**Desktop training robot arm kit**

**Who needs it and why**
- School clubs and first-year robotics courses want an arm that learners build, program and repair themselves.
- We are a small maker of teaching kits and sell straight to schools, with spares sold singly.
- The kit is a jointed robot arm with a two-finger gripper and a controller. Learners use it to sort small blocks on a table.

**Volume and cost**
- 100 kits a year.
- A cheap product: schools buy several at a time.

**What it must do**
- Carry a 50 g block out to 240 mm from the turning axis, and pick it up from the table. One hold lasts a few seconds.
- Swing through at least 160°, so that bins can stand on both sides.
- Turn its arm joints at 60° a second with the block.
- Open its fingers to at least 100 mm, because beginners aim badly.
- Run taught moves from keys on the controller, without a computer. One key must stop all motion even if the learner's program hangs.

**Size and stability**
- Base and controller together within 220 x 115 mm on the table.
- At most 650 g.
- Stand unfixed with the block out to 150 mm. For full reach it may be held down by a 25 mm strap or M3 bolts.

**Supply and connections**
- Our 6 V, 30 W plug-in adapter, with a 5.5 x 2.1 mm plug.
- A USB lead for programming.

**Building and use**
- Learners assemble it with screwdrivers and small spanners, and can take every joint apart again.
- Indoors, 10 to 35 °C, in lessons of about an hour.

---

**1. What 50 g at arm's length asks of the joints**

I choose 99 mm from shoulder to elbow and 199 mm from elbow to grip centre. A forearm 25 mm shorter would carry the block far enough but, held level, would bring it down to the table only at about 204 mm from the axis. With the upper arm 53° forward, the block is 79 + 199 = 278 mm from the shoulder and 288 mm from the turning axis.

- Shoulder: the block gives 0.49 N x 0.28 m = 0.14 N m. Forearm and hand, about 179 g centred some 0.14 m out, give 0.25. The upper arm adds 0.02, so the total is about 0.41 N m.
- Elbow: 0.49 N x 0.20 m + 1.8 N x 0.06 m = 0.21 N m.

**2. A servo on every joint**

Hobby servos bring motor, gears, position sensing and driver in one cheap case. Steppers would need belts, drivers and homing switches. A standard metal-gear servo stalls at 1.08 N m. I count on half, 0.54 N m, which covers the shoulder. A micro servo stalls at 0.22 N m and could not lift the arm.

The elbow servo could sit on the turntable and work through a rod. That would save 0.55 N x 0.09 m = 0.05 N m at the shoulder, but cost a rod and two more pivots. The margin is there, so the servo rides in the forearm.

**3. Keeping the arm's tilt off the turntable servo**

Screwed straight to the servo, the turntable would put its whole overturning moment on a small output shaft. Instead it slides on a greased acetal ring, 1 mm thick, on the base's flange. Two acetal keepers reach under that flange with 0.2 mm of play. They turn with the table and stay in the arm's plane, where the tilt acts.

About 4.0 N of arm and block, centred 108 mm out, tips over the ring's edge at 44 mm: 4.0 x 64 / 84 = 3.0 N on the rear keeper and 7.0 N on the ring. The play lets the arm rock by 0.2 / 84, or 0.14°. The servo's horn has no centre screw and floats 0.8 mm each way on its spline, so it passes torque only.

**4. Two plates for the upper arm, one driven**

One plate would hang the forearm sideways off two servo shafts. Two 5 mm plates, 59 mm apart, straddle the joints. One is screwed to the horns. The other turns on brass bushes of 4 mm diameter, clamped by lock nuts so that the nut cannot pinch the joint. At the shoulder it floats 0.6 mm each way, because servos and horns vary in height. A tabbed brace makes the plates turn together.

Horn screws alone have 0.15 mm of clearance at 8 mm radius, which is 1.1° each way, or 5 mm at full reach. Two 2 mm dowels per horn therefore carry the torque. One stands in a reamed hole and the other in a slot that takes up the spread in dowel pitch. At stall the shoulder's dowels see 1.08 / 0.0113 = 95 N, or 17 MPa on 2 x 2.8 mm of PLA.

**5. A forearm open underneath**

Two 4 mm sides stand 35 mm apart, which leaves 3.5 mm behind the elbow servo. One side carries a roof; two spacers and the palm's neck close the frame. A closed tube would hide the servo's screws and trap its lead.

**6. One servo, two fingers**

With one fixed finger, the moving one would push the block sideways. Two geared sectors close evenly on one micro servo. Their module is 1.2: a tooth is about 1.8 mm thick at the pitch line, some four lines from a 0.4 mm nozzle. Each jaw swings 60°, from shut to 128 mm at the tips.

With friction of 0.2, each finger must press 0.49 / (2 x 0.2) = 1.2 N, 58 mm ahead of its pivot. Both together ask 2 x 1.2 x 0.058 = 0.14 N m. That is under the 0.22 N m stall but over half of it, so it suits short holds only.

**7. The controller beside the arm**

Under the arm, a 37 mm box would raise everything that can tip. Beside it, the box widens the foot and its lid stays in reach. It is a separate piece, tied to the base by two tongues and two screws.

All servos stalled draw 3 x 1.4 + 0.5 = 4.7 A; logic adds up to 0.25 A, which makes 4.95 of the adapter's 5 A. The 1% left over rests on catalogue currents, so they must be measured; if they run higher, the controller must keep the servos from stalling together. Each servo has its own resettable fuse. The fourth key switches off the servo supply without the controller. It also sets a latch of two transistors on the main board, which keeps that supply off until the adapter is unplugged. Without the latch, the arm could start again under a learner's hands once the key is let go. A USB lead keeps a hung program running, so it must be pulled too before the adapter goes back in. The model shows the boards without such small parts.

**8. Leads that outlast the swing**

Three arm leads go down a slot in the turntable, are tied to a post beneath it and make a loop in the base for the turn alone. The gripper's lead is also tied at the brace, with 210 mm free for the elbow, which takes 196, and 91 mm for the shoulder, which takes 80. The elbow and gripper leads need plugged extensions.

**9. Making 100 kits**

There are 19 printed pieces of 18 shapes. Moulds for 100 shots a year would never pay, and flat laser-cut sheet cannot give the roof, servo seats or blind dowel holes. So:

- Structure, gears, box and lid: PLA, filament printed. Each piece has a flat face for the bed. Turntable cup and deck are separate so that both print without support.
- Plates lie flat, so that bending runs along the layers.
- Sectors and fingers are printed solid.
- Idler pivots and one dowel hole per horn are reamed by us, and we press in the dowels.
- Thrust ring and keepers: acetal, laser cut, using the sheet's own smooth faces.
- Boards: FR4, soldered by us.
- Bought: servos, horns, bushes, dowels, controller module, connectors, ties and screws.

**10. Assembly and service**

1. Join deck and cup, with the shoulder's idler bolt already in. Fit the horn below.
2. Set the turntable on its ring and screw on the keepers from below.
3. Fit the shoulder servo, then the driven plate with horns and brace.
4. Build the hand, then the forearm around it. Slide the forearm's spline into the elbow horn from the open side.
5. Tie the gripper lead, then add bushes, idler plate and lock nuts.
6. Draw the leads down, tie and loop them. Close the base with its floor, which carries the turntable servo.
7. Screw on the box, fit and plug in the boards, and snap on the lid.

For service, the base servo comes out with the floor once the box is off. Removing the idler plate opens shoulder and elbow.

**11. Check against the brief**

- 50 g at 240 mm: reach met, 288 mm; shoulder met, 0.41 of 0.54 N m. Grip to be tested: a smooth block may slip, and long holds overload the servo. If it slips, the fingers need rubber pads; the controller's program must end long holds.
- Picking from the table: met at 240 mm. With the upper arm 49° forward and the forearm raised 3°, the grip centre is 10 + 75 + 156 = 241 mm from the axis and 72 + 65 - 124 = 13 mm above the table. The fingertips reach 11 mm lower, so they clear the table by 2 mm.
- Swing of 160°: met, 180°.
- 60° a second: met by estimate; 350 x (1 - 0.41 / 1.08) = 217° a second at the shoulder.
- Opening of 100 mm: met, 128 mm.
- Independent stop: missed in part. If the program hangs, one press of the key cuts all drives and the latch keeps them off, but with no brakes the arm then sinks. Brakes would strain a cheap kit, so I ask the buyer whether the arm, which with its block weighs 0.41 / 0.28 = 1.5 N at the grip, may sink after a stop.
- Taught moves from the keys: to be tested with the controller's program.
- Footprint: met, 198 x 101 mm over turntable and lid.
- 650 g: about 542 g by estimate, to be weighed.
- Unfixed to 150 mm: to be tested; I estimate tipping from about 170 mm sideways. With the block low at that reach, forearm, hand and block tip over the foot's edge with 1.8 N x 45 mm + 0.49 N x 124 mm = 142 N mm, and the rest holds with about 3.6 N x 43 mm = 155 N mm.
- Strap, bolts and USB: met; the strap slots are 33 x 3.6 mm.
- Adapter: plug met; its 5 A is enough by catalogue currents, to be measured.
- Hand tools and taking apart: met, though the sunk shoulder nuts need a slim box spanner, ties must be cut and screw holes in PLA wear, so each printed piece must be stocked as a spare.
- 10 to 35 °C: met by PLA, which softens at about 55 °C, but not a hot car. Servo heating over an hour's lesson is to be tested; seats that come near 55 °C must be printed in PETG.
- Cheap: not costed; parts and printing hours have to be priced before release.

Weak spots still open:

- A dowel slot that prints to size gives 0.2 / 11.3, or 1°, of shoulder play if the horn's screws slip. Servo backlash comes on top. The slot must be narrowed after a trial print.
- At 53° forward the idler plate's toe clears the deck by 0.3 mm, and only the controller limits that travel. The toe must be trimmed and a printed stop added.
- The gripper lead has 14 mm to spare at the elbow. I have to check it through the full travel and lengthen it if it pulls.
- The palm may break in a fall from a table. I have yet to ask the buyer whether a spare will do; if not, its 4 mm plate must be thicker.

design.py (build123d, millimetres) builds the pieces and their assembly, and ends with product, the parts list, where each made piece names the folder of its shop programs. Its other words: bodies: what moves as one, the first standing still; joins: how the copies of a body hold; joints: a tree, each at 0 in the pose drawn; couples: gears, screws, belts and cables; cables: drawn only; order: each copy with the way it comes from, and how far; show: about six seconds of the product at work; in_place: wound, tied or threaded where it sits; yearly: how many are made in a year; spec: the ratings, loads, sizes and flows of such a product; drives: what moves each axis; tools: tool points with their payload. Part 1 of 2:

FILE: design.py
"""Printed desktop training arm: turntable, shoulder, elbow and a geared two-finger gripper on four hobby servos, with its controller box."""
from math import acos, atan2, cos, degrees, radians, sin, tan

from build123d import *


# ---------------------------------------------------------------- axes and pose
# The arm works in the XZ plane and reaches toward -x; its driven side is -y.
BASE_YAW = 28                    # base and box against the arm's plane
SHOULDER_X, SHOULDER_Z = -10.25, 72   # the shoulder servo's case is centred on the turntable
UPPER_LENGTH = 99                # shoulder to elbow
LEAN = 31                        # upper arm, back from upright
RISE = 60                        # forearm, above level
HAND_X, HAND_Z, HAND_TILT = -114.5, -40, 18   # front neck screw from the elbow; the hand points this far forward of square
LEVER_ANGLE = 56                 # each gripper lever, out from the hand's axis
FINGER_ANGLE = 12                # each finger is clamped this far inward
JAW_SHUT, JAW_TRAVEL = 24, 60    # the fingertips meet this far in from the pose, and open by this much from there

# ---------------------------------------------------------------- printed fits and screws
FIT = 0.2                        # play a side between printed pieces
LEAD_IN = 0.5
NOZZLE = 0.4                     # sharp printed corners are rounded by this much
M3_CLEAR, M3_SNUG = 3.4, 3.2
NUT_FLATS, NUT_HEIGHT, THIN_NUT = 5.5, 2.4, 1.5     # ISO 4032 and ISO 4035 M3
HEAD_H, HEAD_POCKET = 2, 5.8     # ISO 4017 M3
WASHER_D, WASHER = 7, 0.5        # ISO 7089 M3
SUNK_HEAD = 5.6                  # ISO 7046 M3
BIG_CLEAR, BIG_PILOT = 3.2, 2.3          # 2.9 self-tapping screws
SMALL_CLEAR, SMALL_PILOT = 2.5, 1.75     # 2.2 self-tapping screws
DOWEL_D, DOWEL_L, DOWEL_GRIP = 2, 6, 0.03   # ISO 2338; two are pressed into each large horn and carry its torque
DOWEL_IN, DOWEL_DEPTH = 3, 3.6           # they stand this far in the link, one in a blind hole reamed to its size
DOWEL_SLOT = (3, 2.2)                    # the other stands in a blind slot, so that any horn fits any link
RELIEF_D, RELIEF_H = 8.8, 1.2            # the dowels alone locate a horn: its raised ring stands clear in the link

# ---------------------------------------------------------------- idler pivots: each turns on a brass bush that its lock nut clamps
BUSH_D, BUSH_BORE = 4, 3.1
SHOULDER_BUSH, ELBOW_BUSH, JAW_BUSH = 4, 12, 10
PLATE_BORE, PLATE_FLOAT = 4.2, 0.6       # the idler plate floats each way along its bushes, as servos and horns vary in height
JAW_BORE, JAW_END_PLAY = 4.05, 0.1

# ---------------------------------------------------------------- standard servo (MG996R), heights from the flange's underside
SERVO_L, SERVO_W, SERVO_OFFSET = 40.5, 20, 10.25   # the case's middle lies this far from the shaft
SERVO_DEPTH, SERVO_FLANGE, SERVO_TOP, SERVO_COVER, SERVO_BOSS = 27, 2.5, 9.5, 11.5, 13
SERVO_SPAN, SERVO_PITCH_L, SERVO_PITCH_W, SERVO_HOLE_D = 54, 49, 10, 4.2
SERVO_LEAD_Z, GROMMET, GROMMET_W = -23.5, 1.5, 4.4
SPLINE_D, SPLINE_TEETH, SPLINE_TOP = 5.9, 25, 17
HORN_D, HORN_T, HORN_TOP, HORN_SCREW_R, HORN_RECESS = 21, 2.5, 19, 8, 1
HORN_PILOT_D, HORN_PILOT_H = 8.2, 0.8    # the raised ring round the horn's centre screw
SERVO_SEAMS, SERVO_SLOT = (-22, -3), 2.4
SERVO_HOLES = [(SERVO_OFFSET + i * SERVO_PITCH_L / 2, j * SERVO_PITCH_W / 2) for i in (-1, 1) for j in (-1, 1)]

# ---------------------------------------------------------------- micro servo (MG90S), heights from the flange's top
MICRO_L, MICRO_W, MICRO_OFFSET = 22.8, 12.2, 5.4
MICRO_DEPTH, MICRO_FLANGE, MICRO_TOP, MICRO_CAP = 21, 2.5, 4, 8
MICRO_SPAN, MICRO_PITCH, MICRO_LEAD_Z = 32, 28, -15.5
MICRO_SPLINE_D, MICRO_SPLINE_TEETH, MICRO_SPLINE_TOP = 4.8, 20, 11
MICRO_HOLES = [(MICRO_OFFSET + i * MICRO_PITCH / 2, 0) for i in (-1, 1)]
MICRO_HORN_D, MICRO_HORN_T, MICRO_HORN_TOP, MICRO_SCREW_R, MICRO_RECESS = 18, 1.5, 12.5, 7, 0.5

# ---------------------------------------------------------------- turntable
TABLE_R, TABLE_SIDES = 50, 24
SKIRT_Z, CUP_TOP, DECK_TOP = 29, 55, 57
CUP_WALL, CUP_T, DECK_R = 3, 3, 48.5
CUP_UNDER = CUP_TOP - CUP_T
HORN_SEAT, SPLINE_FLOAT = 1.6, 0.8   # the base horn has no centre screw: it slides on its spline and passes torque only
CABLE_SLOT, CABLE_SLOT_AT, SLOT_EASE = (8, 13), (13, 23), 0.6
TIE_POST_H, TIE_POST_Z = 7.4, 47.5   # a tie holds the arm's three leads to a post under the slot
NAME_PANEL, NAME_PANEL_AT, PANEL_DEPTH = (63, 12.5), (0, -29), 0.8
POST_L, POST_T, POST_TOP, POST_ROUND = 14, 11, 81, 8
POST_SCREW_REACH = 30            # two screws come up into the posts, this far from the servo's middle
SERVO_RIB, SERVO_RIB_PITCH = (3, 22), 32   # the shoulder servo lies on two ribs, level with the idler bolt
LUG_R, LUG_T, LUG_TOP = 16.5, 6, 81

# ---------------------------------------------------------------- slewing ring
# The cup lies on a greased acetal ring on the base's flange, and two acetal keepers reach under that flange.
# With 50 g at full reach the ring carries 7 N and one keeper 3 N; the arm rocks by 0.2 degrees at most.
RING_R, RING_BORE_R, RING_T, RING_WALL = 44, 37, 3, 3
THRUST_T, PILOT_T, PILOT_H, PILOT_PLAY = 1, 1.6, 3.4, 0.5
RING_TOP = CUP_UNDER - THRUST_T
PILOT_R = RING_BORE_R - PILOT_PLAY
KEEPER_T, KEEPER_W, KEEPER_HEEL, KEEPER_R, KEEPER_SEAT = 2, 20, 18, 40, 8
KEEPER_TOP = RING_TOP - RING_T - FIT
KEEPER_SCREWS = [(KEEPER_HEEL + KEEPER_SEAT / 2, y) for y in (-6, 6)]
KEEPER_TURNS = (0, 180)

# ---------------------------------------------------------------- upper arm: x from the shoulder to the elbow, z forward
PLATE_T, DRIVEN_Y, IDLER_Y = 5, -30, 29          # inner faces
PLATE_REAR, PLATE_TOP_AT, PLATE_TOP_R = -11.5, (103.5, 0.7), 12.2
PLATE_TOE, PLATE_HEEL = (1.5, 19.5), [(-5.5, 7), (-6.3, -4.5), (4, PLATE_REAR)]
PLATE_HOLES = [(18, 3.3, 21), (55.5, 1.7, 14.5), (76.3, 1, 15.5)]
ACCESS_D = 8.4
ELBOW_BOSS_D, ELBOW_BOSS_H, NUT_WELL_D, NUT_WELL_H = 16, 3.8, 9, 2.2
DIMPLE_D, DIMPLE_H = 2.5, 0.6
TAB_T, TAB_L, TAB_PITCH, TAB_PROUD = 3.4, 20.5, 9.2, 2.5
BRACE_AT = (37.7, 2.7)
WEB_TOP, WEB_T = 58, 3
WEB_WINDOW, WEB_WINDOW_X = (5, 6), 51.5  # the gripper's lead passes the web here, out of the sweep of the forearm's tail
WEB_TIE_X, WEB_LANE, LEAD_W = 46, 25.5, 4.2
CHANNEL_DEPTH, CHANNEL_DEEP, CHANNEL_END = 7, 16, 2
FLANGE_Y = DRIVEN_Y + HORN_TOP                    # shoulder and elbow servos, flange underside
LUG_Y = IDLER_Y - PLATE_FLOAT - LUG_T             # inner face

# ---------------------------------------------------------------- forearm: x from the elbow to the tail, z toward the roof
FORE_Y, FORE_INNER, SIDE_T = 2, 35, 4
ROOF_Z, ROOF_T, BELLY_Z = 14.5, 2.5, -15
CROWN = [(-94, ROOF_Z), (-103, 18.3), (-111.2, 15.8)]
CHEEK = [(-120, -45.5), (-107, -45.5), (-95, BELLY_Z)]
KEEL = [(-16, BELLY_Z), (22.5, -22)]
TAIL = [(35, -11.5), (38.5, 1), (34, ROOF_Z)]
SPACER_X = (-103, 26)
SLOT_EXTRA = 0.8                 # the forearm's slots run on toward the roof
PAD_PILOT = 4.2                  # blind holes for the elbow servo's screws
NEAR_Y, FAR_Y = FORE_Y - FORE_INNER / 2, FORE_Y + FORE_INNER / 2   # inner faces

# ---------------------------------------------------------------- hand: x toward the fingertips, z up from the neck screws
PALM_UNDER, PALM_TOP, NECK_TOP = -6.5, -2.5, 6
NECK_REAR, NECK_FRONT, NECK_SCREWS = -25.5, 6.5, (0, -20.5)
NECK_WINDOW, NECK_WINDOW_X = (15, 23), -10.5
NOSE_W, NOSE_TOP_X, NOSE_FOOT_X = 22.4, 14, 18
BADGE, BADGE_X = (12, 19), 6
PALM_EDGE = [(NOSE_TOP_X, NOSE_W / 2), (24, 28), (55.5, 28), (57.8, 22.5), (60.4, 24.5), (62.8, 22.2)]
PALM_THROAT, THROAT_LIP, THROAT_LIP_H = 55.8, 2.6, 2
MODULE, TEETH, PRESSURE_ANGLE, BACKLASH = 1.2, 24, 20, 0.25
PIVOT_X, PIVOT_Y = 40, MODULE * TEETH / 2
SECTOR_UNDER, SECTOR_T = 4.5, 5
SECTOR_TOP = SECTOR_UNDER + SECTOR_T
LEVER_L, KNUCKLE_R = 36, 5.7
LEVER_EDGE = [(1.5, 12.8), (6, 9.3), (13, 6.6), (32, 3.8)]
SEAT_D, SEAT_H, HUB_D = 19, 1.8, 17
HUB_UNDER = SECTOR_TOP + JAW_END_PLAY - JAW_BUSH
FINGER_T, FINGER_R, PADDLE_X, PADDLE_H, PADDLE_T = 3.4, 4.7, 19.5, 13.6, 2.4
FINGER_HOLLOW = [(17.5, FINGER_R), (33, PADDLE_T - FINGER_R)]
FINGER_HOOK = [(38, PADDLE_T - FINGER_R), (44, 6.3), (48.6, 6.3), (40.2, -FINGER_R)]
CRADLE, CRADLE_H, CRADLE_EYE = (22, 34), 26, 11
LEAD_GROOVE = (4.6, 3.4)         # inside the cradle's end wall, from the top down to the eye
CRADLE_Y = -PIVOT_Y + MICRO_OFFSET
CRADLE_HOLES = [(PIVOT_X + i * 8.5, CRADLE_Y + j * 14.4) for i, j in ((1, -1), (-1, 1), (-1, -1), (1, 1))]   # the first two are used

# ---------------------------------------------------------------- base and controller box: x from the turntable's axis toward the box
BASE_W, BASE_ROUND, WALL, FLOOR = 69, 7, 2, 2
BASE_X = -4.5                    # the servo lies lengthwise, so the base's middle is ahead of its shaft
BASE_REAR = BASE_X + BASE_W / 2
FLARE_TOP = KEEPER_TOP - KEEPER_T - 0.8
BASE_SERVO_Z = CUP_UNDER - HORN_SEAT - SPLINE_FLOAT - HORN_TOP   # flanges of the upright servo
PEDESTAL_L, PEDESTAL_W, PEDESTAL_CHEEK = 54.6, 23.6, 4
FLOOR_SCREWS, COLUMN = [(BASE_X + i * 27, j * 27) for i in (-1, 1) for j in (-1, 1)], 9.5
STRAP_LUG, STRAP_REACH, STRAP_SLOT, STRAP_SLOT_Y, FOOT_T = 47, 46, (33, 3.6), 40.6, 4.4
BOX_X0, BOX_L, BOX_W, BOX_H, BOX_ROUND = 52.5, 94, 99, 37, 5
BOX_X = BOX_X0 + BOX_L / 2
YOKE_W, YOKE_BAR, YOKE_OPENING, YOKE_ROUND = 88, 8, 70, 9
TONGUE_W, TONGUE_T, TONGUE_SCREWS = 9, 3, [(22, -15), (22, 15)]  # tongues and screws tie the box to the base
GATE_Y, GATE_W, GATE_Z, GATE_H = -15, 21, 13, 12                 # openings for the leads
CORE_D, LANE_Z = 1.3, GATE_Z + 7                                 # one core of a flat lead; the leads' height at the openings
TIE_X, TIE_W, TIE_T, BUNDLE, SADDLE_T = 60, 2.5, 1, (5.6, 4), 2.4   # a tie holds the four servo leads on a saddle in the box
SADDLE_TOP = LANE_Z - BUNDLE[1] / 2
JACK_X, JACK_PORT, JACK_PORT_Z, JACK_NOSE = 133.5, (10, 12.4), 15, 13.7
USB_X, USB_PORT_D, USB_PORT_Z = 118, 13.5, 24.2
LID_T, LID_OVER, LIP_T, LIP_H = 2.6, 1, 1.6, 5
BARB, BARB_L, BARB_Z = 0.7, 24, BOX_H - 3.4                      # lid catches, ramped both ways so that the lid pulls off
LID_WINDOW, LID_WINDOW_AT, LID_PINHOLE, LID_PINHOLE_AT = (18.4, 29.2), (74, -3.2), 2, (92.3, 11)
KEY_X0, KEY_PITCH, KEY_Y, KEY_OPENING, KEY_COUNT = 69.4, 20.6, 33.5, (11.8, 12.4), 4

# ---------------------------------------------------------------- boards, each about its own middle
PCB_T, PCB_ROUND, PCB_HOLE, PIN_PITCH, XH_PITCH = 1.6, 2, 2.7, 2.54, 2.5
MAIN_SIZE, MAIN_AT = (70, 62), (108.5, -15.5, 8)
MAIN_HOLES = [(-30.5, -26.5), (31, -9), (-30.5, 27), (31, 27)]
NANO_AT, NANO_ROWS, NANO_PINS = (USB_X - MAIN_AT[0], -7.5), 15.24, 15
SOCKET_H, STRIP_H, PLUG_H = 8.5, 2.5, 14
JACK_AT = (JACK_X - MAIN_AT[0], JACK_NOSE - BOX_W / 2 - MAIN_AT[1])   # centre pin's lug; the mouth is flush with the wall, so any plug goes home
JACK_LUGS = [(0, 0, 0), (0, -6, 0), (4.7, -3, 90)]
SERVO_HEADERS = [(-14, -24 + 11 * k) for k in range(4)]   # turntable, elbow, shoulder, gripper
SERVO_PLUG, PLUG_KEY = (2.7, 7.9), 0.6
MAIN_KEY_SOCKET = (4, 25.5)
KEYS_SIZE, KEYS_AT = (80, 22), (KEY_X0 + KEY_PITCH * (KEY_COUNT - 1) / 2, KEY_Y, 26.6)
KEYS_HOLES = [(i * KEY_PITCH, j * 7.5) for i in (-1, 1) for j in (-1, 1)]
KEY_PLACES = [((k - (KEY_COUNT - 1) / 2) * KEY_PITCH, 0) for k in range(KEY_COUNT)]
KEY_LEGS = [(i * 2.5, j * 6.25) for i in (-1, 1) for j in (-1, 1)]
KEY_WAYS, XH_H, XH_PLUG_TOP = KEY_COUNT + 1, 7, 9.8

LOW = (Align.CENTER, Align.CENTER, Align.MIN)
HIGH = (Align.CENTER, Align.CENTER, Align.MAX)
PLUS_Y = (0, 1, 0)


def level(z):
    return Plane.XY.offset(z)


def side(y):
    """The plane at y whose sketch axes are x and z; its normal is -y."""
    return Plane.XZ.offset(-y)


def polar(r, angle):
    return r * cos(radians(angle)), r * sin(radians(angle))


def row(count, pitch):
    return [(k - (count - 1) / 2) * pitch for k in range(count)]


def tab_slots(x, z, extra=0):
    with BuildSketch() as slots:
        with Locations(*[(x + d, z + extra / 2) for d in row(2, TAB_PITCH)]):
            Rectangle(TAB_T + 2 * FIT, TAB_L + 2 * FIT + extra)
        with Locations((x, z)):
            Circle(BIG_CLEAR / 2)
    return slots.sketch


def dowel_seats(slot, hole):
    """The hole locates a horn. The slot points at the hole: its length takes up the dowels' pitch, and its flanks take the torque."""
    with BuildSketch() as seats:
        with Locations(hole):
            Circle(DOWEL_D / 2)
        with Locations(slot):
            SlotOverall(*DOWEL_SLOT, rotation=degrees(atan2(hole[1] - slot[1], hole[0] - slot[0])))
    return seats.sketch


def lead_gate(roof):
    """roof: -1 or 0, the upper or the lower edge, whichever is printed last and has to bridge."""
    with BuildSketch(Plane.YZ) as gate:
        with Locations((GATE_Y, GATE_Z + GATE_H / 2)):
            Rectangle(GATE_W, GATE_H)
        chamfer(gate.vertices().group_by(Axis.Y)[roof], 5.5)
    return gate.sketch


# ================================================================ base and box
def make_base():
    """The shell, open below. Origin: on the turntable's axis, on the floor."""
    inner, neck = BASE_W - 2 * WALL, RING_R - RING_WALL
    flare = RING_R - BASE_REAR + 1
    with BuildPart() as cavity:
        with BuildSketch():
            with Locations((BASE_X, 0)):
                RectangleRounded(inner, inner, BASE_ROUND - WALL)
        extrude(amount=FOOT_T)
        # Columns in the corners take the floor's screws, and a channel in the front wall passes the servo's flange
        with BuildSketch():
            with Locations((BASE_X, 0)):
                Rectangle(inner, inner)
                with GridLocations(inner, inner, 2, 2):
                    RectangleRounded(2 * COLUMN, 2 * COLUMN, 4, mode=Mode.SUBTRACT)
            with Locations((-SERVO_OFFSET, 0)):
                Rectangle(PEDESTAL_L + 2 * FIT, PEDESTAL_W + 2 * FIT)
            Circle(neck - FIT, mode=Mode.INTERSECT)
        extrude(amount=FLARE_TOP)
        with BuildSketch(Plane.XZ):
            under = RING_TOP - RING_T
            Polygon((0, FLARE_TOP - flare), (neck - flare, FLARE_TOP - flare), (neck, FLARE_TOP), (neck, under), (RING_BORE_R, under),
                    (RING_BORE_R, RING_TOP - LEAD_IN), (RING_BORE_R + LEAD_IN, RING_TOP), (0, RING_TOP), align=None)
        revolve(axis=Axis.Z)
    with BuildPart() as base:
        with BuildSketch():
            with Locations((BASE_X, 0)):
                RectangleRounded(BASE_W, BASE_W, BASE_ROUND)
        extrude(amount=FLARE_TOP + 1)
        chamfer(base.edges().group_by(Axis.Z)[0], 1)
        # Under the skirt the corners are drawn in, and the wall flares at 45 degrees to the flange
        with BuildSketch(Plane.XZ):
            Polygon((RING_R, SKIRT_Z), (RING_R + 8, SKIRT_Z - 8), (RING_R + 8, RING_TOP), (RING_R, RING_TOP), align=None)
        revolve(axis=Axis.Z, mode=Mode.SUBTRACT)
        with BuildSketch(Plane.XZ) as ring:
            Polygon((0, FLARE_TOP - flare), (RING_R - flare, FLARE_TOP - flare), (RING_R, FLARE_TOP), (RING_R, RING_TOP), (0, RING_TOP), align=None)
            chamfer(ring.vertices().group_by(Axis.Y)[-1].sort_by(Axis.X)[-1], LEAD_IN)
        revolve(axis=Axis.Z)
        add(cavity.part, mode=Mode.SUBTRACT)
        with Locations(*FLOOR_SCREWS):
            Cylinder(BIG_PILOT / 2, FOOT_T + 10, align=LOW, mode=Mode.SUBTRACT)
        # Notches for the strap lugs, and for the box's tongues
        with Locations((BASE_X, 0)):
            Box(STRAP_LUG + 2 * FIT, 2 * STRAP_REACH, FOOT_T, align=LOW, mode=Mode.SUBTRACT)
        with Locations(*[(BASE_REAR, y) for _, y in TONGUE_SCREWS]):
            Box(3 * WALL, TONGUE_W + 2 * FIT, TONGUE_T + FIT, align=LOW, mode=Mode.SUBTRACT)
        extrude(Pos(BASE_REAR - WALL - 1, 0, 0) * lead_gate(0), amount=WALL + 2, mode=Mode.SUBTRACT)
    return base.part


def make_base_floor():
    """Carries the strap lugs and the base servo, and goes in from below once the leads are laid. Origin: as the base's."""
    inner = BASE_W - 2 * WALL - 2 * FIT
    with BuildPart() as floor:
        with BuildSketch():
            with Locations((BASE_X, 0)):
                RectangleRounded(inner, inner, BASE_ROUND - WALL - FIT)
        extrude(amount=FOOT_T)
        chamfer(floor.edges().group_by(Axis.Z)[-1], LEAD_IN)
        # Strap lugs: each slot takes a 25 mm strap or M3 bolts
        with BuildSketch():
            with Locations((BASE_X, 0)):
                RectangleRounded(STRAP_LUG, 2 * STRAP_REACH, 3)
            with Locations((BASE_X, -STRAP_SLOT_Y), (BASE_X, STRAP_SLOT_Y)):
                RectangleRounded(*STRAP_SLOT, 0.8, mode=Mode.SUBTRACT)
        extrude(amount=FOOT_T)
        # Servo pedestals, with cheeks that centre the case; the rear one is slit for the lead
        with BuildSketch():
            with Locations((-SERVO_OFFSET, 0)):
                RectangleRounded(PEDESTAL_L, PEDESTAL_W, 1)
        extrude(amount=BASE_SERVO_Z)
        with BuildSketch(level(FOOT_T)):
            with Locations((-SERVO_OFFSET, 0)):
                Rectangle(SERVO_L - 2 * PEDESTAL_CHEEK, PEDESTAL_W)
            with Locations((SERVO_L / 2, 0)):
                Rectangle(SERVO_L / 2 + 2, GROMMET_W + 2 * FIT)
        extrude(amount=BASE_SERVO_Z, mode=Mode.SUBTRACT)
        with Locations((-SERVO_OFFSET, 0, FLOOR)):
            Box(SERVO_L + 2 * FIT, SERVO_W + 2 * FIT, BASE_SERVO_Z, align=LOW, mode=Mode.SUBTRACT)
        with BuildSketch(level(BASE_SERVO_Z)):
            with Locations((-SERVO_OFFSET, 0)):
                Rectangle(SERVO_L + 2 * FIT + LEAD_IN, SERVO_W + 2 * FIT + LEAD_IN)
        extrude(amount=-LEAD_IN, taper=45, mode=Mode.SUBTRACT)
        with Locations(*[(-x, y, BASE_SERVO_Z) for x, y in SERVO_HOLES]):
            Hole(BIG_PILOT / 2, 12)
        # Bosses and grooves for the box's tongues
        with BuildSketch(level(FLOOR)):
            with Locations(*TONGUE_SCREWS):
                RectangleRounded(TONGUE_W + 1, TONGUE_W + 5, 1)
        extrude(amount=GATE_Z - FLOOR)
        with BuildSketch():
            with Locations(*[(x + TONGUE_W / 2, y) for x, y in TONGUE_SCREWS]):
                Rectangle(2 * (TONGUE_W + FIT), TONGUE_W + 2 * FIT)
        extrude(amount=TONGUE_T, mode=Mode.SUBTRACT)
        with Locations(*TONGUE_SCREWS):
            Cylinder(BIG_PILOT / 2, GATE_Z, align=LOW, mode=Mode.SUBTRACT)
            # Two steps let the groove's roof bridge round the hole
            Box(BIG_PILOT, TONGUE_W + 2 * FIT, TONGUE_T + 0.4, align=LOW, mode=Mode.SUBTRACT)
            Box(BIG_PILOT, BIG_PILOT, TONGUE_T + 0.8, align=LOW, mode=Mode.SUBTRACT)
        with Locations(*[Location((x, y, 0), (180, 0, 0)) for x, y in FLOOR_SCREWS]):
            CounterSinkHole(M3_CLEAR / 2, 3.2, FOOT_T, 90)
    return floor.part


def make_thrust_ring():
    with BuildPart() as ring:
        Cylinder(RING_R, THRUST_T, align=LOW)
        Hole(PILOT_R + FIT)
    return ring.part


def keeper_outline():
    with BuildSketch() as outline:
        with Locations((KEEPER_HEEL, 0)):
            Rectangle(KEEPER_R, KEEPER_W, align=(Align.MIN, Align.CENTER))
        Circle(KEEPER_R, mode=Mode.INTERSECT)
        fillet([v for v in outline.vertices() if abs(v.Y) > 1], 2)
    return outline.sketch


def make_keeper():
    """Origin: on the turntable's axis, level with its underside."""
    with BuildPart() as keeper:
        extrude(keeper_outline(), amount=KEEPER_T, dir=(0, 0, 1))
        with Locations(*KEEPER_SCREWS):
            Hole(SMALL_CLEAR / 2)
    return keeper.part


def make_box():
    with BuildPart() as box:
        with BuildSketch():
            with Locations((BOX_X, 0)):
                RectangleRounded(BOX_L, BOX_W, BOX_ROUND)
        extrude(amount=BOX_H)
        chamfer(box.edges().group_by(Axis.Z)[0], 1.8)
        # Yoke that holds the box off the base
        yoke_x = BASE_REAR + FIT
        with BuildSketch() as yoke:
            with Locations((yoke_x, 0)):
                Rectangle(BOX_X0 + BOX_ROUND - yoke_x, YOKE_W, align=(Align.MIN, Align.CENTER))
            fillet(yoke.vertices().group_by(Axis.X)[0], YOKE_ROUND)
            with Locations((yoke_x + YOKE_BAR, 0)):
                Rectangle(BOX_X0, YOKE_OPENING, align=(Align.MIN, Align.CENTER), mode=Mode.SUBTRACT)
        extrude(amount=FOOT_T)
        with BuildSketch():
            with Locations(*[(x + TONGUE_W / 2, y) for x, y in TONGUE_SCREWS]):
                Rectangle(2 * TONGUE_W, TONGUE_W)
        extrude(amount=TONGUE_T)
        with Locations(*[Location((x, y, 0), (180, 0, 0)) for x, y in TONGUE_SCREWS]):
            CounterSinkHole(M3_CLEAR / 2, 3.2, TONGUE_T, 90)
        with BuildSketch(level(FLOOR)):
            with Locations((BOX_X, 0)):
                RectangleRounded(BOX_L - 2 * WALL, BOX_W - 2 * WALL, BOX_ROUND - WALL)
        extrude(amount=BOX_H, mode=Mode.SUBTRACT)
        # Bosses under both boards
        for (x0, y0, top), holes in ((MAIN_AT, MAIN_HOLES), (KEYS_AT, KEYS_HOLES)):
            with Locations(*[(x0 + x, y0 + y, top) for x, y in holes]):
                Cylinder(3, top - FLOOR, align=HIGH)
                Cylinder(SMALL_PILOT / 2, min(top - 0.6, 7), align=HIGH, mode=Mode.SUBTRACT)
        # Saddle for the leads' tie
        with Locations((TIE_X, GATE_Y, SADDLE_TOP)):
            Box(TIE_W + 5, BUNDLE[0], SADDLE_TOP - FLOOR, align=HIGH)
            with Locations((0, 0, -SADDLE_T)):
                Box(TIE_W + 0.7, BUNDLE[0], 2 * TIE_T, align=HIGH, mode=Mode.SUBTRACT)
        # Ports for the 5.5 x 2.1 supply plug and the USB lead
        with BuildSketch(side(-BOX_W / 2)):
            with Locations((JACK_X, JACK_PORT_Z)):
                Rectangle(*JACK_PORT)
            with Locations((USB_X, USB_PORT_Z)):
                Circle(USB_PORT_D / 2)
        extrude(amount=WALL, dir=PLUS_Y, mode=Mode.SUBTRACT)
        extrude(Pos(BOX_X0, 0, 0) * lead_gate(-1), amount=WALL, mode=Mode.SUBTRACT)
        # Grooves for the lid's catches
        with BuildSketch(Plane.YZ.offset(BOX_X)):
            with Locations(*[(y, BARB_Z) for y in row(2, BOX_W - 2 * WALL - 2 * FIT)]):
                RegularPolygon(BARB + FIT, 4)
        extrude(amount=BARB_L / 2 + 1, both=True, mode=Mode.SUBTRACT)
    return box.part


def make_lid():
    """Origin: the middle of the face that lies on the box's rim."""
    lip_l, lip_w = BOX_L - 2 * WALL - 2 * FIT, BOX_W - 2 * WALL - 2 * FIT
    with BuildPart() as lid:
        with BuildSketch():
            RectangleRounded(BOX_L + 2 * LID_OVER, BOX_W + 2 * LID_OVER, BOX_ROUND)
        extrude(amount=LID_T)
        chamfer(lid.edges().group_by(Axis.Z)[-1], 0.8)
        # Locating lip with two catches
        with BuildSketch():
            RectangleRounded(lip_l, lip_w, BOX_ROUND - WALL)
        extrude(amount=-LIP_H)
        chamfer(lid.edges().group_by(Axis.Z)[0], LEAD_IN)
        with BuildSketch():
            RectangleRounded(lip_l - 2 * LIP_T, lip_w - 2 * LIP_T, BOX_ROUND - WALL - LIP_T)
        extrude(amount=-LIP_H, mode=Mode.SUBTRACT)
        with BuildSketch(Plane.YZ):
            with Locations(*[(y, BARB_Z - BOX_H) for y in row(2, lip_w)]):
                RegularPolygon(BARB, 4)
        extrude(amount=BARB_L / 2, both=True)
        with BuildSketch():
            with Locations(*[(KEYS_AT[0] + x - BOX_X, KEY_Y) for x, _ in KEY_PLACES]):
                Rectangle(*KEY_OPENING)
            with Locations((LID_WINDOW_AT[0] - BOX_X, LID_WINDOW_AT[1])):
                Rectangle(*LID_WINDOW)
            with Locations((LID_PINHOLE_AT[0] - BOX_X, LID_PINHOLE_AT[1])):
                Circle(LID_PINHOLE / 2)
        extrude(amount=LID_T, mode=Mode.SUBTRACT)
    return lid.part


# ================================================================ turntable
# Cup and deck are two prints, so that each lies flat without support; their seam lies in the step of the rim
SERVO_MIDDLE = SHOULDER_X + SERVO_OFFSET
POST_SCREWS = [(SERVO_MIDDLE + x, FLANGE_Y + POST_T / 2) for x in row(2, 2 * POST_SCREW_REACH)]
TABLE_HORN_SCREWS = [polar(HORN_SCREW_R, 90 * k) for k in range(4)]
TABLE_DOWELS = [polar(HORN_SCREW_R, angle) for angle in (45, 225)]   # each pair: the one in the slot, then the one in the hole
TIE_POST_X = CABLE_SLOT_AT[0] + CABLE_SLOT[0] / 2


def table_openings():
    with BuildSketch() as openings:
        with Locations(*TABLE_HORN_SCREWS):
            Circle(SMALL_CLEAR / 2)
        with Locations(CABLE_SLOT_AT):
            RectangleRounded(*CABLE_SLOT, 1)
    return openings.sketch


def slot_mouth():
    """The leads bend at the top of their slot, so its edge is eased."""
    with BuildSketch() as mouth:
        with Locations(CABLE_SLOT_AT):
            RectangleRounded(*(size + 2 * SLOT_EASE for size in CABLE_SLOT), 1 + SLOT_EASE)
    return mouth.sketch


def make_turntable_cup():
    """Origin: the middle of the top face."""
    with BuildPart() as cup:
        with BuildSketch():
            RegularPolygon(TABLE_R, TABLE_SIDES)
        extrude(amount=SKIRT_Z - CUP_TOP)
        chamfer(cup.edges().group_by(Axis.Z)[-1], LEAD_IN)
        with Locations((0, 0, -CUP_T)):
            Cylinder(TABLE_R - CUP_WALL, CUP_TOP, align=HIGH, mode=Mode.SUBTRACT)
        chamfer(cup.edges().filter_by(GeomType.CIRCLE).group_by(Axis.Z)[0], LEAD_IN)
        # Pilot that centres the thrust ring and leads the cup into the base's flange
        with BuildSketch(Plane.XZ) as pilot:
            with Locations((PILOT_R, -CUP_T)):
                Rectangle(PILOT_T, PILOT_H, align=(Align.MAX, Align.MAX))
            chamfer(pilot.vertices().group_by(Axis.Y)[0].sort_by(Axis.X)[-1], LEAD_IN)
        revolve(axis=Axis.Z)
        # Seats of the two keepers
        for turn in KEEPER_TURNS:
            with Locations(Rot(0, 0, turn)):
                with Locations((KEEPER_HEEL + KEEPER_SEAT / 2, 0, -CUP_T)):
                    Box(KEEPER_SEAT, KEEPER_W, CUP_UNDER - KEEPER_TOP, align=HIGH)
                with Locations(*KEEPER_SCREWS):
                    Hole(SMALL_PILOT / 2)
        # Seat of the horn, with a relief for its ring, and a hole and a slot for its dowels
        with Locations((0, 0, -CUP_T - HORN_SEAT)):
            Cylinder(HORN_D / 2 + 1, HORN_SEAT, align=LOW)
            Cylinder(RELIEF_D / 2, HORN_SEAT, align=LOW, mode=Mode.SUBTRACT)
        with BuildSketch(level(-CUP_T - HORN_SEAT)):
            add(dowel_seats(*TABLE_DOWELS))
        extrude(amount=DOWEL_DEPTH, mode=Mode.SUBTRACT)
        extrude(table_openings(), amount=-CUP_T - HORN_SEAT, mode=Mode.SUBTRACT)
        # Post for the leads' tie; its barb keeps the tie on
        with BuildSketch(side(CABLE_SLOT_AT[1])):
            with Locations((TIE_POST_X, -CUP_T)):
                Polygon((0, 0), (0, -TIE_POST_H), (SADDLE_T + TIE_T, -TIE_POST_H), (SADDLE_T + TIE_T, 0.4 - TIE_POST_H),
                        (SADDLE_T, 0.4 + TIE_T - TIE_POST_H), (SADDLE_T, 0), align=None)
        extrude(amount=BUNDLE[0] / 2, both=True)
        with Locations(*POST_SCREWS):
            Hole(BIG_CLEAR / 2)
    return cup.part


def make_turntable_deck():
    """Origin: the middle of the face that lies on the cup."""
    deck_t, axis_z = DECK_TOP - CUP_TOP, SHOULDER_Z - CUP_TOP
    with BuildPart() as deck:
        with BuildSketch():
            RegularPolygon(DECK_R, TABLE_SIDES)
        extrude(amount=deck_t)
        chamfer(deck.edges().group_by(Axis.Z)[-1], 0.6)
        with BuildSketch(level(deck_t)):
            with Locations(NAME_PANEL_AT):
                RectangleRounded(*NAME_PANEL, 1)
        extrude(amount=-PANEL_DEPTH, mode=Mode.SUBTRACT)
        # Posts for the shoulder servo's flanges
        with BuildSketch(side(FLANGE_Y)) as posts:
            with Locations((SERVO_MIDDLE, 0)):
                Rectangle(SERVO_L + 2 * FIT + 2 * POST_L, POST_TOP - CUP_TOP, align=(Align.CENTER, Align.MIN))
            fillet(posts.vertices().group_by(Axis.Y)[-1], POST_ROUND)
            with Locations((SERVO_MIDDLE, 0)):
                Rectangle(SERVO_L + 2 * FIT, 2 * POST_TOP, mode=Mode.SUBTRACT)
            with Locations(*[(SHOULDER_X + x, axis_z + z) for x, z in SERVO_HOLES]):
                Circle(BIG_PILOT / 2, mode=Mode.SUBTRACT)
        extrude(amount=POST_T, dir=PLUS_Y)
        with Locations(*[(SERVO_MIDDLE + x, FLANGE_Y, 0) for x in row(2, SERVO_RIB_PITCH)]):
            Box(*SERVO_RIB, axis_z - SERVO_W / 2, align=(Align.CENTER, Align.MIN, Align.MIN))
        # Lug for the idler bolt
        with BuildSketch(side(LUG_Y)):
            with BuildLine():
                spring = LUG_TOP - CUP_TOP - LUG_R
                arch = CenterArc((SHOULDER_X, spring), LUG_R, 0, 180)
                Polyline(arch @ 1, (SHOULDER_X - LUG_R, 0), (SHOULDER_X + LUG_R, 0), arch @ 0)
            make_face()
            with Locations((SHOULDER_X, axis_z)):
                Circle(M3_SNUG / 2, mode=Mode.SUBTRACT)
        extrude(amount=LUG_T, dir=PLUS_Y)
        with BuildSketch(side(LUG_Y)):
            with Locations((SHOULDER_X, axis_z)):
                RegularPolygon(HEAD_POCKET / 2, 6, major_radius=False)
        extrude(amount=-HEAD_H, mode=Mode.SUBTRACT)
        with BuildSketch(side(LUG_Y + LUG_T)):
            with Locations((SHOULDER_X, axis_z)):
                Circle(NUT_WELL_D / 2)
        extrude(amount=THIN_NUT, mode=Mode.SUBTRACT)
        extrude(table_openings(), amount=deck_t, mode=Mode.SUBTRACT)
        extrude(level(deck_t) * slot_mouth(), amount=-2 * SLOT_EASE, taper=45, mode=Mode.SUBTRACT)
        with Locations(*POST_SCREWS):
            Cylinder(BIG_PILOT / 2, 11.5, align=LOW, mode=Mode.SUBTRACT)
    return deck.part


# ================================================================ upper arm
SHOULDER_HORN_SCREWS = [(0, z) for z in row(2, 2 * HORN_SCREW_R)]
ELBOW_HORN_SCREWS = [(UPPER_LENGTH + x, 0) for x in row(2, 2 * HORN_SCREW_R)]
PLATE_DOWELS = [polar(HORN_SCREW_R, angle) for angle in (-45, 45)] + [(UPPER_LENGTH + x, z) for x, z in TABLE_DOWELS]
PLATE_PIVOTS = [(0, 0), (UPPER_LENGTH, 0)]


def plate_outline():
    with BuildSketch() as outline:
        with BuildLine():
            top = CenterArc(PLATE_TOP_AT, PLATE_TOP_R, -90, 176)
            Polyline(top @ 1, PLATE_TOE, PLATE_HEEL[0])
            ThreePointArc(*PLATE_HEEL)
            Line(PLATE_HEEL[-1], top @ 0)
        make_face()
    return outline.sketch


def plate_openings():
    with BuildSketch() as openings:
        for x, z, d in PLATE_HOLES:
            with Locations((x, z)):
                Circle(d / 2)
        add(tab_slots(*BRACE_AT))
    return openings.sketch


def lightening_rims(plate, y):
    return [edge for edge in plate.edges().filter_by(GeomType.CIRCLE).filter_by_position(Axis.Y, y - 0.01, y + 0.01)
            if any(abs(edge.radius - d / 2) < 0.01 for _, _, d in PLATE_HOLES)]


def make_driven_plate():
    with BuildPart() as plate:
        extrude(side(DRIVEN_Y) * plate_outline(), amount=PLATE_T, dir=(0, -1, 0))
        chamfer(plate.edges().group_by(Axis.Y)[0], 0.4)
        # Each horn's two screws flank the access hole to its centre screw
        with BuildSketch(side(DRIVEN_Y)):
            add(plate_openings())
            with Locations(*PLATE_PIVOTS):
                Circle(ACCESS_D / 2)
            with Locations(*SHOULDER_HORN_SCREWS, *ELBOW_HORN_SCREWS):
                Circle(SMALL_CLEAR / 2)
        extrude(amount=PLATE_T, mode=Mode.SUBTRACT)
        chamfer(lightening_rims(plate, DRIVEN_Y - PLATE_T), 0.4)
        # A relief for each horn's ring, and a hole and a slot for its dowels
        with BuildSketch(side(DRIVEN_Y)):
            with Locations(*PLATE_PIVOTS):
                Circle(RELIEF_D / 2)
        extrude(amount=RELIEF_H, mode=Mode.SUBTRACT)
        with BuildSketch(side(DRIVEN_Y)):
            add(dowel_seats(*PLATE_DOWELS[:2]))
            add(dowel_seats(*PLATE_DOWELS[2:]))
        extrude(amount=DOWEL_DEPTH, mode=Mode.SUBTRACT)
    return plate.part


def make_idler_plate():
    outer = IDLER_Y + PLATE_T
    with BuildPart() as plate:
        extrude(side(IDLER_Y) * plate_outline(), amount=PLATE_T, dir=PLUS_Y)
        chamfer(plate.edges().group_by(Axis.Y)[-1], 0.4)
        with BuildSketch(side(outer)):
            with Locations(PLATE_PIVOTS[1]):
                Circle(ELBOW_BOSS_D / 2)
        extrude(amount=ELBOW_BOSS_H, dir=PLUS_Y)
        fillet(plate.edges().group_by(Axis.Y)[-1], 1.2)
        with BuildSketch(side(outer)):
            Circle(NUT_WELL_D / 2)
        extrude(amount=NUT_WELL_H, mode=Mode.SUBTRACT)
        # Dimples stand where the driven plate has its horn screws
        with Locations(*[Location((x, outer, z), (90, 0, 0)) for x, z in SHOULDER_HORN_SCREWS]):
            Cone(DIMPLE_D / 2, DIMPLE_D / 2 - DIMPLE_H, DIMPLE_H, align=LOW, mode=Mode.SUBTRACT)
        with BuildSketch(side(IDLER_Y)):
            add(plate_openings())
            with Locations(*PLATE_PIVOTS):
                Circle(PLATE_BORE / 2)
        extrude(amount=PLATE_T + ELBOW_BOSS_H, dir=PLUS_Y, mode=Mode.SUBTRACT)
        chamfer(lightening_rims(plate, outer), 0.4)
        chamfer([edge for edge in plate.edges().filter_by(GeomType.CIRCLE).group_by(Axis.Y)[0] if edge.radius < PLATE_BORE], 0.3)
    return plate.part


def tabbed_block(between, wall):
    """A spacer's body with two chamfered tabs at each end."""
    with BuildPart() as block:
        with GridLocations(TAB_PITCH, 0, 2, 1):
            Box(TAB_T, between + 2 * (wall + TAB_PROUD), TAB_L)
        chamfer(block.edges().group_by(Axis.Y)[0] + block.edges().group_by(Axis.Y)[-1], 0.8)
        Box(TAB_PITCH + TAB_T, between, TAB_L)
    return block.part


def make_brace():
    """Origin: midway between its two screws."""
    between = IDLER_Y - DRIVEN_Y
    with BuildPart() as brace:
        add(tabbed_block(between, PLATE_T))
        with Locations((0, 0, -TAB_L / 2)):
            Box(WEB_TOP - BRACE_AT[0], between, WEB_T, align=(Align.MIN, Align.CENTER, Align.MIN))
        chamfer(brace.edges().filter_by(Axis.Y).group_by(Axis.X)[-1], LEAD_IN)
        # Window for the gripper's lead, which the idler plate closes, and two slits for its tie
        with BuildSketch(level(-TAB_L / 2)):
            with Locations((WEB_WINDOW_X - BRACE_AT[0], between / 2)):
                RectangleRounded(WEB_WINDOW[0], 2 * WEB_WINDOW[1], 1)
            slit = IDLER_Y - WEB_LANE - LEAD_W / 2
            with Locations(*[(WEB_TIE_X - BRACE_AT[0], WEB_LANE - IDLER_Y + between / 2 + y) for y in row(2, LEAD_W + slit)]):
                Rectangle(TIE_W + 2 * FIT, slit)
        extrude(amount=WEB_T, mode=Mode.SUBTRACT)
        with BuildSketch(level(-TAB_L / 2)):
            with Locations((WEB_WINDOW_X - BRACE_AT[0], between / 2)):
                RectangleRounded(WEB_WINDOW[0] + 2 * SLOT_EASE, 2 * (WEB_WINDOW[1] + SLOT_EASE), 1 + SLOT_EASE)
        extrude(amount=2 * SLOT_EASE, taper=45, mode=Mode.SUBTRACT)
        with Locations((0, 0, TAB_L / 2)):
            Box(TAB_PITCH - TAB_T, between - 2 * CHANNEL_END, CHANNEL_DEPTH, align=HIGH, mode=Mode.SUBTRACT)
            Box(TAB_PITCH - TAB_T, between - 24, CHANNEL_DEEP, align=HIGH, mode=Mode.SUBTRACT)
        with Locations(Plane.XZ.offset(between / 2), Plane.XZ.offset(-between / 2)):
            Cylinder(BIG_PILOT / 2, 20, mode=Mode.SUBTRACT)
    return brace.part


# ================================================================ forearm
def neck_screw(along):
    return HAND_X - along * sin(radians(HAND_TILT)), HAND_Z - along * cos(radians(HAND_TILT))


def forearm_outline():
    with BuildSketch() as outline:
        with BuildLine():
            ThreePointArc(*CROWN)
            Polyline(CROWN[-1], *CHEEK, *KEEL, TAIL[0])
            ThreePointArc(*TAIL)
            Line(TAIL[-1], CROWN[0])
        make_face()
        fillet(outline.vertices().group_by(Axis.Y)[0], NOZZLE)
    return outline.sketch


def forearm_side():
    with BuildSketch() as plate:
        add(forearm_outline())
        for x in SPACER_X:
            add(tab_slots(x, 0, SLOT_EXTRA), mode=Mode.SUBTRACT)
        with Locations(*map(neck_screw, NECK_SCREWS)):
            Circle(BIG_CLEAR / 2, mode=Mode.SUBTRACT)
    return plate.sketch


def make_forearm_body():
    """The driven side and the roof, in one."""
    pad_y = FLANGE_Y - SERVO_FLANGE
    with BuildPart() as body:
        extrude(side(NEAR_Y) * forearm_side(), amount=SIDE_T, dir=(0, -1, 0))
        with BuildSketch(side(NEAR_Y)):
            with BuildLine():
                under = [(x, z - ROOF_T - 0.3 * k) for k, (x, z) in enumerate(CROWN)]
                ThreePointArc(*CROWN)
                Line(CROWN[-1], under[-1])
                ThreePointArc(*under)
                Polyline(under[0], (TAIL[-1][0], ROOF_Z - ROOF_T), TAIL[-1], CROWN[0])
            make_face()
        extrude(amount=FORE_INNER, dir=PLUS_Y)
        # Pads behind the wall take the elbow servo's flanges
        with BuildSketch(side(NEAR_Y)):
            with Locations(*[(-x, z) for x, z in SERVO_HOLES]):
                Circle(3.6)
        extrude(amount=pad_y - NEAR_Y, dir=PLUS_Y)
        with Locations(*[Location((-x, pad_y, z), (90, 0, 0)) for x, z in SERVO_HOLES]):
            Cylinder(BIG_PILOT / 2, PAD_PILOT, align=LOW, mode=Mode.SUBTRACT)
            with Locations((0, 0, PAD_PILOT)):
                Cone(BIG_PILOT / 2, 0.5, 1.2, align=LOW, mode=Mode.SUBTRACT)
        with BuildSketch(side(NEAR_Y)):
            with Locations((-SERVO_OFFSET, 0)):
                Rectangle(SERVO_L + 2 * FIT, SERVO_W + 2 * FIT)
        extrude(amount=SIDE_T, mode=Mode.SUBTRACT)
    return body.part


def make_forearm_cheek():
    """The idler side."""
    with BuildPart() as cheek:
        with BuildSketch(side(FAR_Y)):
            add(forearm_side())
            Circle(M3_SNUG / 2, mode=Mode.SUBTRACT)
        extrude(amount=SIDE_T, dir=PLUS_Y)
        with BuildSketch(side(FAR_Y)):
            RegularPolygon(HEAD_POCKET / 2, 6, major_radius=False)
        extrude(amount=-HEAD_H, mode=Mode.SUBTRACT)
    return cheek.part


def make_forearm_spacer():
    with BuildPart() as spacer:
        add(tabbed_block(FORE_INNER, SIDE_T))
        with Locations(Plane.XZ):
            Hole(BIG_PILOT / 2)
    return spacer.part

# ================================================================ hand
def make_palm():
    with BuildPart() as palm:
        with BuildSketch(level(PALM_UNDER)):
            with BuildLine():
                other = [(x, -y) for x, y in PALM_EDGE]
                Polyline(*other[::-1], *PALM_EDGE)
                ThreePointArc(PALM_EDGE[-1], (PALM_THROAT, 0), other[-1])
            make_face()
        extrude(amount=PALM_TOP - PALM_UNDER)
        # Raised lip along the throat
        with BuildSketch(level(PALM_TOP)):
            with BuildLine():
                ThreePointArc(PALM_EDGE[-1], (PALM_THROAT, 0), other[-1])
                ThreePointArc(PALM_EDGE[-2], (PALM_THROAT - THROAT_LIP, 0), other[-2])
                Line(*PALM_EDGE[-2:])
                Line(*other[-2:])
            make_face()
        extrude(amount=THROAT_LIP_H, dir=(0, 0, 1))
        # Neck between the forearm's sides, and its sloping nose
        with Locations((NECK_REAR, 0, PALM_UNDER)):
            Box(NECK_FRONT - NECK_REAR, FORE_INNER, NECK_TOP - PALM_UNDER, align=(Align.MIN, Align.CENTER, Align.MIN))
        with BuildSketch(Plane.XZ):
            Polygon((NECK_FRONT, PALM_UNDER), (NOSE_FOOT_X, PALM_UNDER), (NOSE_FOOT_X, PALM_TOP),
                    (NOSE_TOP_X, NECK_TOP), (NECK_FRONT, NECK_TOP), align=None)
        extrude(amount=NOSE_W / 2, both=True)
        with BuildSketch(level(NECK_TOP)):
            with Locations((NECK_WINDOW_X, 0)):
                RectangleRounded(*NECK_WINDOW, 1.5)
        extrude(amount=PALM_UNDER - NECK_TOP, mode=Mode.SUBTRACT)
        with BuildSketch(level(NECK_TOP)):
            with Locations((BADGE_X, 0)):
                RectangleRounded(*BADGE, 1)
        extrude(amount=-1.1, mode=Mode.SUBTRACT)
        with Locations(*[Location((x, y, 0), (90, 0, 0)) for x in NECK_SCREWS for y in row(2, FORE_INNER)]):
            Cylinder(BIG_PILOT / 2, 21, mode=Mode.SUBTRACT)
        # Seat of the idler sector
        with Locations((PIVOT_X, PIVOT_Y, PALM_TOP)):
            Cylinder(SEAT_D / 2, SEAT_H, align=LOW)
            Hole(M3_SNUG / 2)
        with Locations((PIVOT_X, PIVOT_Y, HUB_UNDER - WASHER)):
            Cylinder(WASHER_D / 2 + FIT, WASHER, align=LOW, mode=Mode.SUBTRACT)
        # Window for the servo's head, and holes for the cradle's and the servo's screws
        with BuildSketch(level(PALM_UNDER)):
            with Locations((PIVOT_X, CRADLE_Y)):
                Rectangle(MICRO_W + 2 * FIT, MICRO_L + 2 * FIT)
            with Locations(*CRADLE_HOLES):
                Circle(SMALL_CLEAR / 2)
        extrude(amount=PALM_TOP - PALM_UNDER, mode=Mode.SUBTRACT)
        with Locations(*[(PIVOT_X, x - PIVOT_Y) for x, _ in MICRO_HOLES]):
            Hole(SMALL_PILOT / 2)
    return palm.part


def make_servo_cradle():
    """Guards the gripper servo, which is screwed to the palm inside it. Origin: the middle of its top face."""
    with BuildPart() as cradle:
        with BuildSketch():
            RectangleRounded(*CRADLE, 1)
        extrude(amount=-CRADLE_H)
        chamfer(cradle.edges().group_by(Axis.Z)[0], LEAD_IN)
        Box(MICRO_W + 2 * FIT, MICRO_L + 2 * FIT, MICRO_DEPTH + 0.5, align=HIGH, mode=Mode.SUBTRACT)
        # Room for the servo's flanges and for their screws' heads
        Box(MICRO_W + 2 * FIT, CRADLE[1], MICRO_FLANGE + 0.25, align=HIGH, mode=Mode.SUBTRACT)
        Box(5, CRADLE[1], MICRO_FLANGE + 2.25, align=HIGH, mode=Mode.SUBTRACT)
        # The lead is threaded through the eye first, and its root runs down this groove as the cradle goes on
        with Locations((0, -MICRO_L / 2 - FIT, 0)):
            Box(*LEAD_GROOVE, CRADLE_H / 2, align=(Align.CENTER, Align.MAX, Align.MAX), mode=Mode.SUBTRACT)
        with Locations(Plane.XZ, Plane.YZ):
            with Locations((0, -CRADLE_H / 2)):
                Hole(CRADLE_EYE / 2)
        Hole(CRADLE_EYE / 2)
        with Locations(*[(x - PIVOT_X, y - CRADLE_Y) for x, y in CRADLE_HOLES[:2]]):
            Cylinder(SMALL_PILOT / 2, 7, align=HIGH, mode=Mode.SUBTRACT)
    return cradle.part


def sector_outline(teeth):
    """A lever along +x, with involute teeth round the half that faces away from it."""
    pitch_r = MODULE * TEETH / 2
    base_r, root_r, tip_r = pitch_r * cos(radians(PRESSURE_ANGLE)), pitch_r - 1.25 * MODULE, pitch_r + MODULE

    def involute(r):
        return degrees(tan(acos(base_r / r)) - acos(base_r / r))

    def half(r):
        return 90 / TEETH - degrees(BACKLASH / 4 / pitch_r) + involute(pitch_r) - involute(r)

    with BuildSketch() as tooth:
        with BuildLine():
            left = [polar(r, half(r)) for r in (base_r, pitch_r, tip_r)]
            right = [(x, -y) for x, y in left]
            ThreePointArc(*left)
            ThreePointArc(*right)
            Line(left[-1], right[-1])
            Polyline(left[0], (root_r - 1, left[0][1]), (root_r - 1, right[0][1]), right[0])
        make_face()
    with BuildSketch() as outline:
        with BuildLine():
            other = [(x, -y) for x, y in LEVER_EDGE]
            ThreePointArc(LEVER_EDGE[0], (-root_r, 0), other[0])
            ThreePointArc(*LEVER_EDGE[:3])
            ThreePointArc(*other[:3])
            Polyline(*LEVER_EDGE[2:], *other[:1:-1])
        make_face()
        with Locations((LEVER_L, 0)):
            Circle(KNUCKLE_R)
            Circle(M3_CLEAR / 2, mode=Mode.SUBTRACT)
        with Locations(*[Rot(0, 0, 180 + a) for a in row(teeth, 360 / TEETH)]):
            add(tooth.sketch)
    return outline.sketch


def make_driving_sector():
    with BuildPart() as sector:
        extrude(sector_outline(TEETH // 2 + 1), amount=SECTOR_T, dir=(0, 0, 1))
        Cylinder(MICRO_HORN_D / 2 + FIT, PALM_UNDER + MICRO_HORN_TOP - SECTOR_UNDER, align=LOW, mode=Mode.SUBTRACT)
        Hole(2.5)
        with Locations(*[(0, y, SECTOR_T) for y in row(2, 2 * MICRO_SCREW_R)]):
            CounterSinkHole(1.4, 2.55, counter_sink_angle=90)
    return sector.part


def make_idler_sector():
    with BuildPart() as sector:
        extrude(sector_outline(TEETH // 2), amount=SECTOR_T, dir=(0, 0, 1))
        Cylinder(HUB_D / 2, SECTOR_UNDER - HUB_UNDER, align=HIGH)
        Hole(JAW_BORE / 2)
        chamfer(sector.edges().group_by(Axis.Z)[0], 0.3)
    return sector.part


def make_right_finger():
    """Origin: the knuckle, on the face that lies on the lever; it grips toward +y."""
    with BuildSketch() as outline:
        with BuildLine():
            root = CenterArc((0, 0), FINGER_R, 90, 180)
            Line(root @ 0, FINGER_HOLLOW[0])
            TangentArc(*FINGER_HOLLOW[::-1], tangent=(-1, 0))
            Polyline(FINGER_HOLLOW[-1], *FINGER_HOOK, root @ 1)
        make_face()
    with BuildPart() as finger:
        extrude(outline.sketch, amount=FINGER_T, dir=(0, 0, 1))
        # The paddle: the outer wall and the hook, carried down
        with BuildSketch():
            Polygon((PADDLE_X, -FINGER_R), *FINGER_HOOK[::-1], (PADDLE_X, PADDLE_T - FINGER_R), align=None)
        extrude(amount=FINGER_T - PADDLE_H)
        fillet(finger.edges().filter_by(Axis.Z).sort_by(Axis.X)[-1], NOZZLE)
        with Locations((0, 0, FINGER_T)):
            CounterSinkHole(M3_CLEAR / 2, SUNK_HEAD / 2, counter_sink_angle=90)
    return finger.part


def make_left_finger():
    with BuildPart() as finger:
        add(make_right_finger())
        mirror(about=Plane.XZ, mode=Mode.REPLACE)
    return finger.part


# ================================================================ boards (bare)
def main_board_pins():
    """Places of the leads of the parts that are pieces of their own, with their drill."""
    pins = [(NANO_AT[0] + x, NANO_AT[1] + y, 1) for x in row(2, NANO_ROWS) for y in row(NANO_PINS, PIN_PITCH)]
    pins += [(x, y + d, 1) for x, y in SERVO_HEADERS for d in row(3, PIN_PITCH)]
    return pins + [(MAIN_KEY_SOCKET[0] + x, MAIN_KEY_SOCKET[1], 0.95) for x in row(KEY_WAYS, XH_PITCH)]


def make_main_board():
    with BuildPart() as board:
        with BuildSketch():
            RectangleRounded(*MAIN_SIZE, PCB_ROUND)
            with Locations(*MAIN_HOLES):
                Circle(PCB_HOLE / 2, mode=Mode.SUBTRACT)
            for x, y, d in main_board_pins():
                with Locations((x, y)):
                    Circle(d / 2, mode=Mode.SUBTRACT)
            for x, y, turn in JACK_LUGS:
                with Locations((JACK_AT[0] + x, JACK_AT[1] + y)):
                    SlotOverall(3, 1, rotation=turn, mode=Mode.SUBTRACT)
        extrude(amount=PCB_T)
    return board.part


def make_key_board():
    with BuildPart() as board:
        with BuildSketch():
            RectangleRounded(*KEYS_SIZE, PCB_ROUND)
            with Locations(*KEYS_HOLES):
                Circle(PCB_HOLE / 2, mode=Mode.SUBTRACT)
            with Locations(*[(x + u, v) for x, _ in KEY_PLACES for u, v in KEY_LEGS]):
                Circle(0.65, mode=Mode.SUBTRACT)
            with Locations(*[(0, y) for y in row(KEY_WAYS, XH_PITCH)]):
                Circle(0.475, mode=Mode.SUBTRACT)
        extrude(amount=PCB_T)
    return board.part


# ================================================================ bought: servos and horns
def spline(d, teeth):
    with BuildSketch() as section:
        Polygon(*[polar(d / 2 - 0.3 * (k % 2), 180 * k / teeth) for k in range(2 * teeth)], align=None)
    return section.sketch


def make_servo_case():
    """MG996R. Origin: on the shaft, level with the flanges' underside."""
    with BuildPart() as case:
        with BuildSketch(level(-SERVO_DEPTH)):
            with Locations((SERVO_OFFSET, 0)):
                RectangleRounded(SERVO_L, SERVO_W, 1.2)
        extrude(amount=SERVO_DEPTH + SERVO_TOP)
        chamfer(case.edges().group_by(Axis.Z)[0] + case.edges().group_by(Axis.Z)[-1], 0.6)
        # Seams of the three-part case
        with BuildSketch(*map(level, SERVO_SEAMS)):
            with Locations((SERVO_OFFSET, 0)):
                Rectangle(SERVO_L + 1, SERVO_W + 1)
                RectangleRounded(SERVO_L - 0.4, SERVO_W - 0.4, 1, mode=Mode.SUBTRACT)
        extrude(amount=0.3, mode=Mode.SUBTRACT)
        with BuildSketch():
            with Locations((SERVO_OFFSET, 0)):
                RectangleRounded(SERVO_SPAN, SERVO_W - 1.5, 2)
            with Locations(*SERVO_HOLES):
                Circle(SERVO_HOLE_D / 2, mode=Mode.SUBTRACT)
            with Locations((SERVO_OFFSET, 0)):
                with GridLocations(SERVO_SPAN, SERVO_PITCH_W, 2, 2):
                    Rectangle(SERVO_SPAN - SERVO_PITCH_L, SERVO_SLOT, mode=Mode.SUBTRACT)
        extrude(amount=SERVO_FLANGE)
        with BuildSketch(Plane.XZ):
            with Locations((SERVO_OFFSET, SERVO_FLANGE)):
                Trapezoid(SERVO_SPAN - 1, 1.7, 16, align=(Align.CENTER, Align.MIN))
        extrude(amount=0.7, both=True)
        # Gear cover and the boss of the output bearing
        with BuildSketch(level(SERVO_TOP)):
            Circle(9)
            with Locations((10.5, 0)):
                Rectangle(21, 17.6)
            with Locations((18, 0)):
                Circle(6)
        extrude(amount=SERVO_COVER - SERVO_TOP)
        with Locations((0, 0, SERVO_COVER)):
            Cylinder(6.5, SERVO_BOSS - SERVO_COVER, align=LOW)
        with Locations((0, 0, SERVO_BOSS)):
            Cylinder(3.05, 8, align=HIGH, mode=Mode.SUBTRACT)
        with Locations((SERVO_OFFSET - SERVO_L / 2, 0, SERVO_LEAD_Z)):
            Box(2 * GROMMET, GROMMET_W, 3.4)
        # Wells of the four case screws
        with Locations((SERVO_OFFSET, 0, -SERVO_DEPTH)):
            with GridLocations(SERVO_L - 5.5, SERVO_W - 5.5, 2, 2):
                Cylinder(1.7, 0.8, align=LOW, mode=Mode.SUBTRACT)
    return case.part


def output_shaft(boss, top, d, teeth, screw):
    with BuildPart() as shaft:
        with Locations((0, 0, boss + 0.3)):
            Cylinder(d / 2 + 0.05, 8.25, align=HIGH)
        extrude(level(boss + 0.3) * spline(d, teeth), amount=top - boss - 0.3)
        with Locations((0, 0, top)):
            Hole(screw / 2, 7)
    return shaft.part


def make_servo_output():
    return output_shaft(SERVO_BOSS, SPLINE_TOP, SPLINE_D, SPLINE_TEETH, 3)


def make_micro_case():
    """MG90S. Origin: on the shaft, level with the flanges' top."""
    with BuildPart() as case:
        with BuildSketch(level(-MICRO_DEPTH)):
            with Locations((MICRO_OFFSET, 0)):
                RectangleRounded(MICRO_L, MICRO_W, 0.8)
        extrude(amount=MICRO_DEPTH + MICRO_TOP)
        with BuildSketch():
            with Locations((MICRO_OFFSET, 0)):
                RectangleRounded(MICRO_SPAN, MICRO_W - 0.2, 0.8)
            with Locations(*MICRO_HOLES):
                Circle(1.2, mode=Mode.SUBTRACT)
        extrude(amount=-MICRO_FLANGE)
        with BuildSketch(level(MICRO_TOP)):
            Circle(5.8)
            with Locations((6.2, 0)):
                Circle(2.6)
        extrude(amount=MICRO_CAP - MICRO_TOP)
        with Locations((0, 0, MICRO_CAP)):
            Cylinder(2.5, 8, align=HIGH, mode=Mode.SUBTRACT)
    return case.part
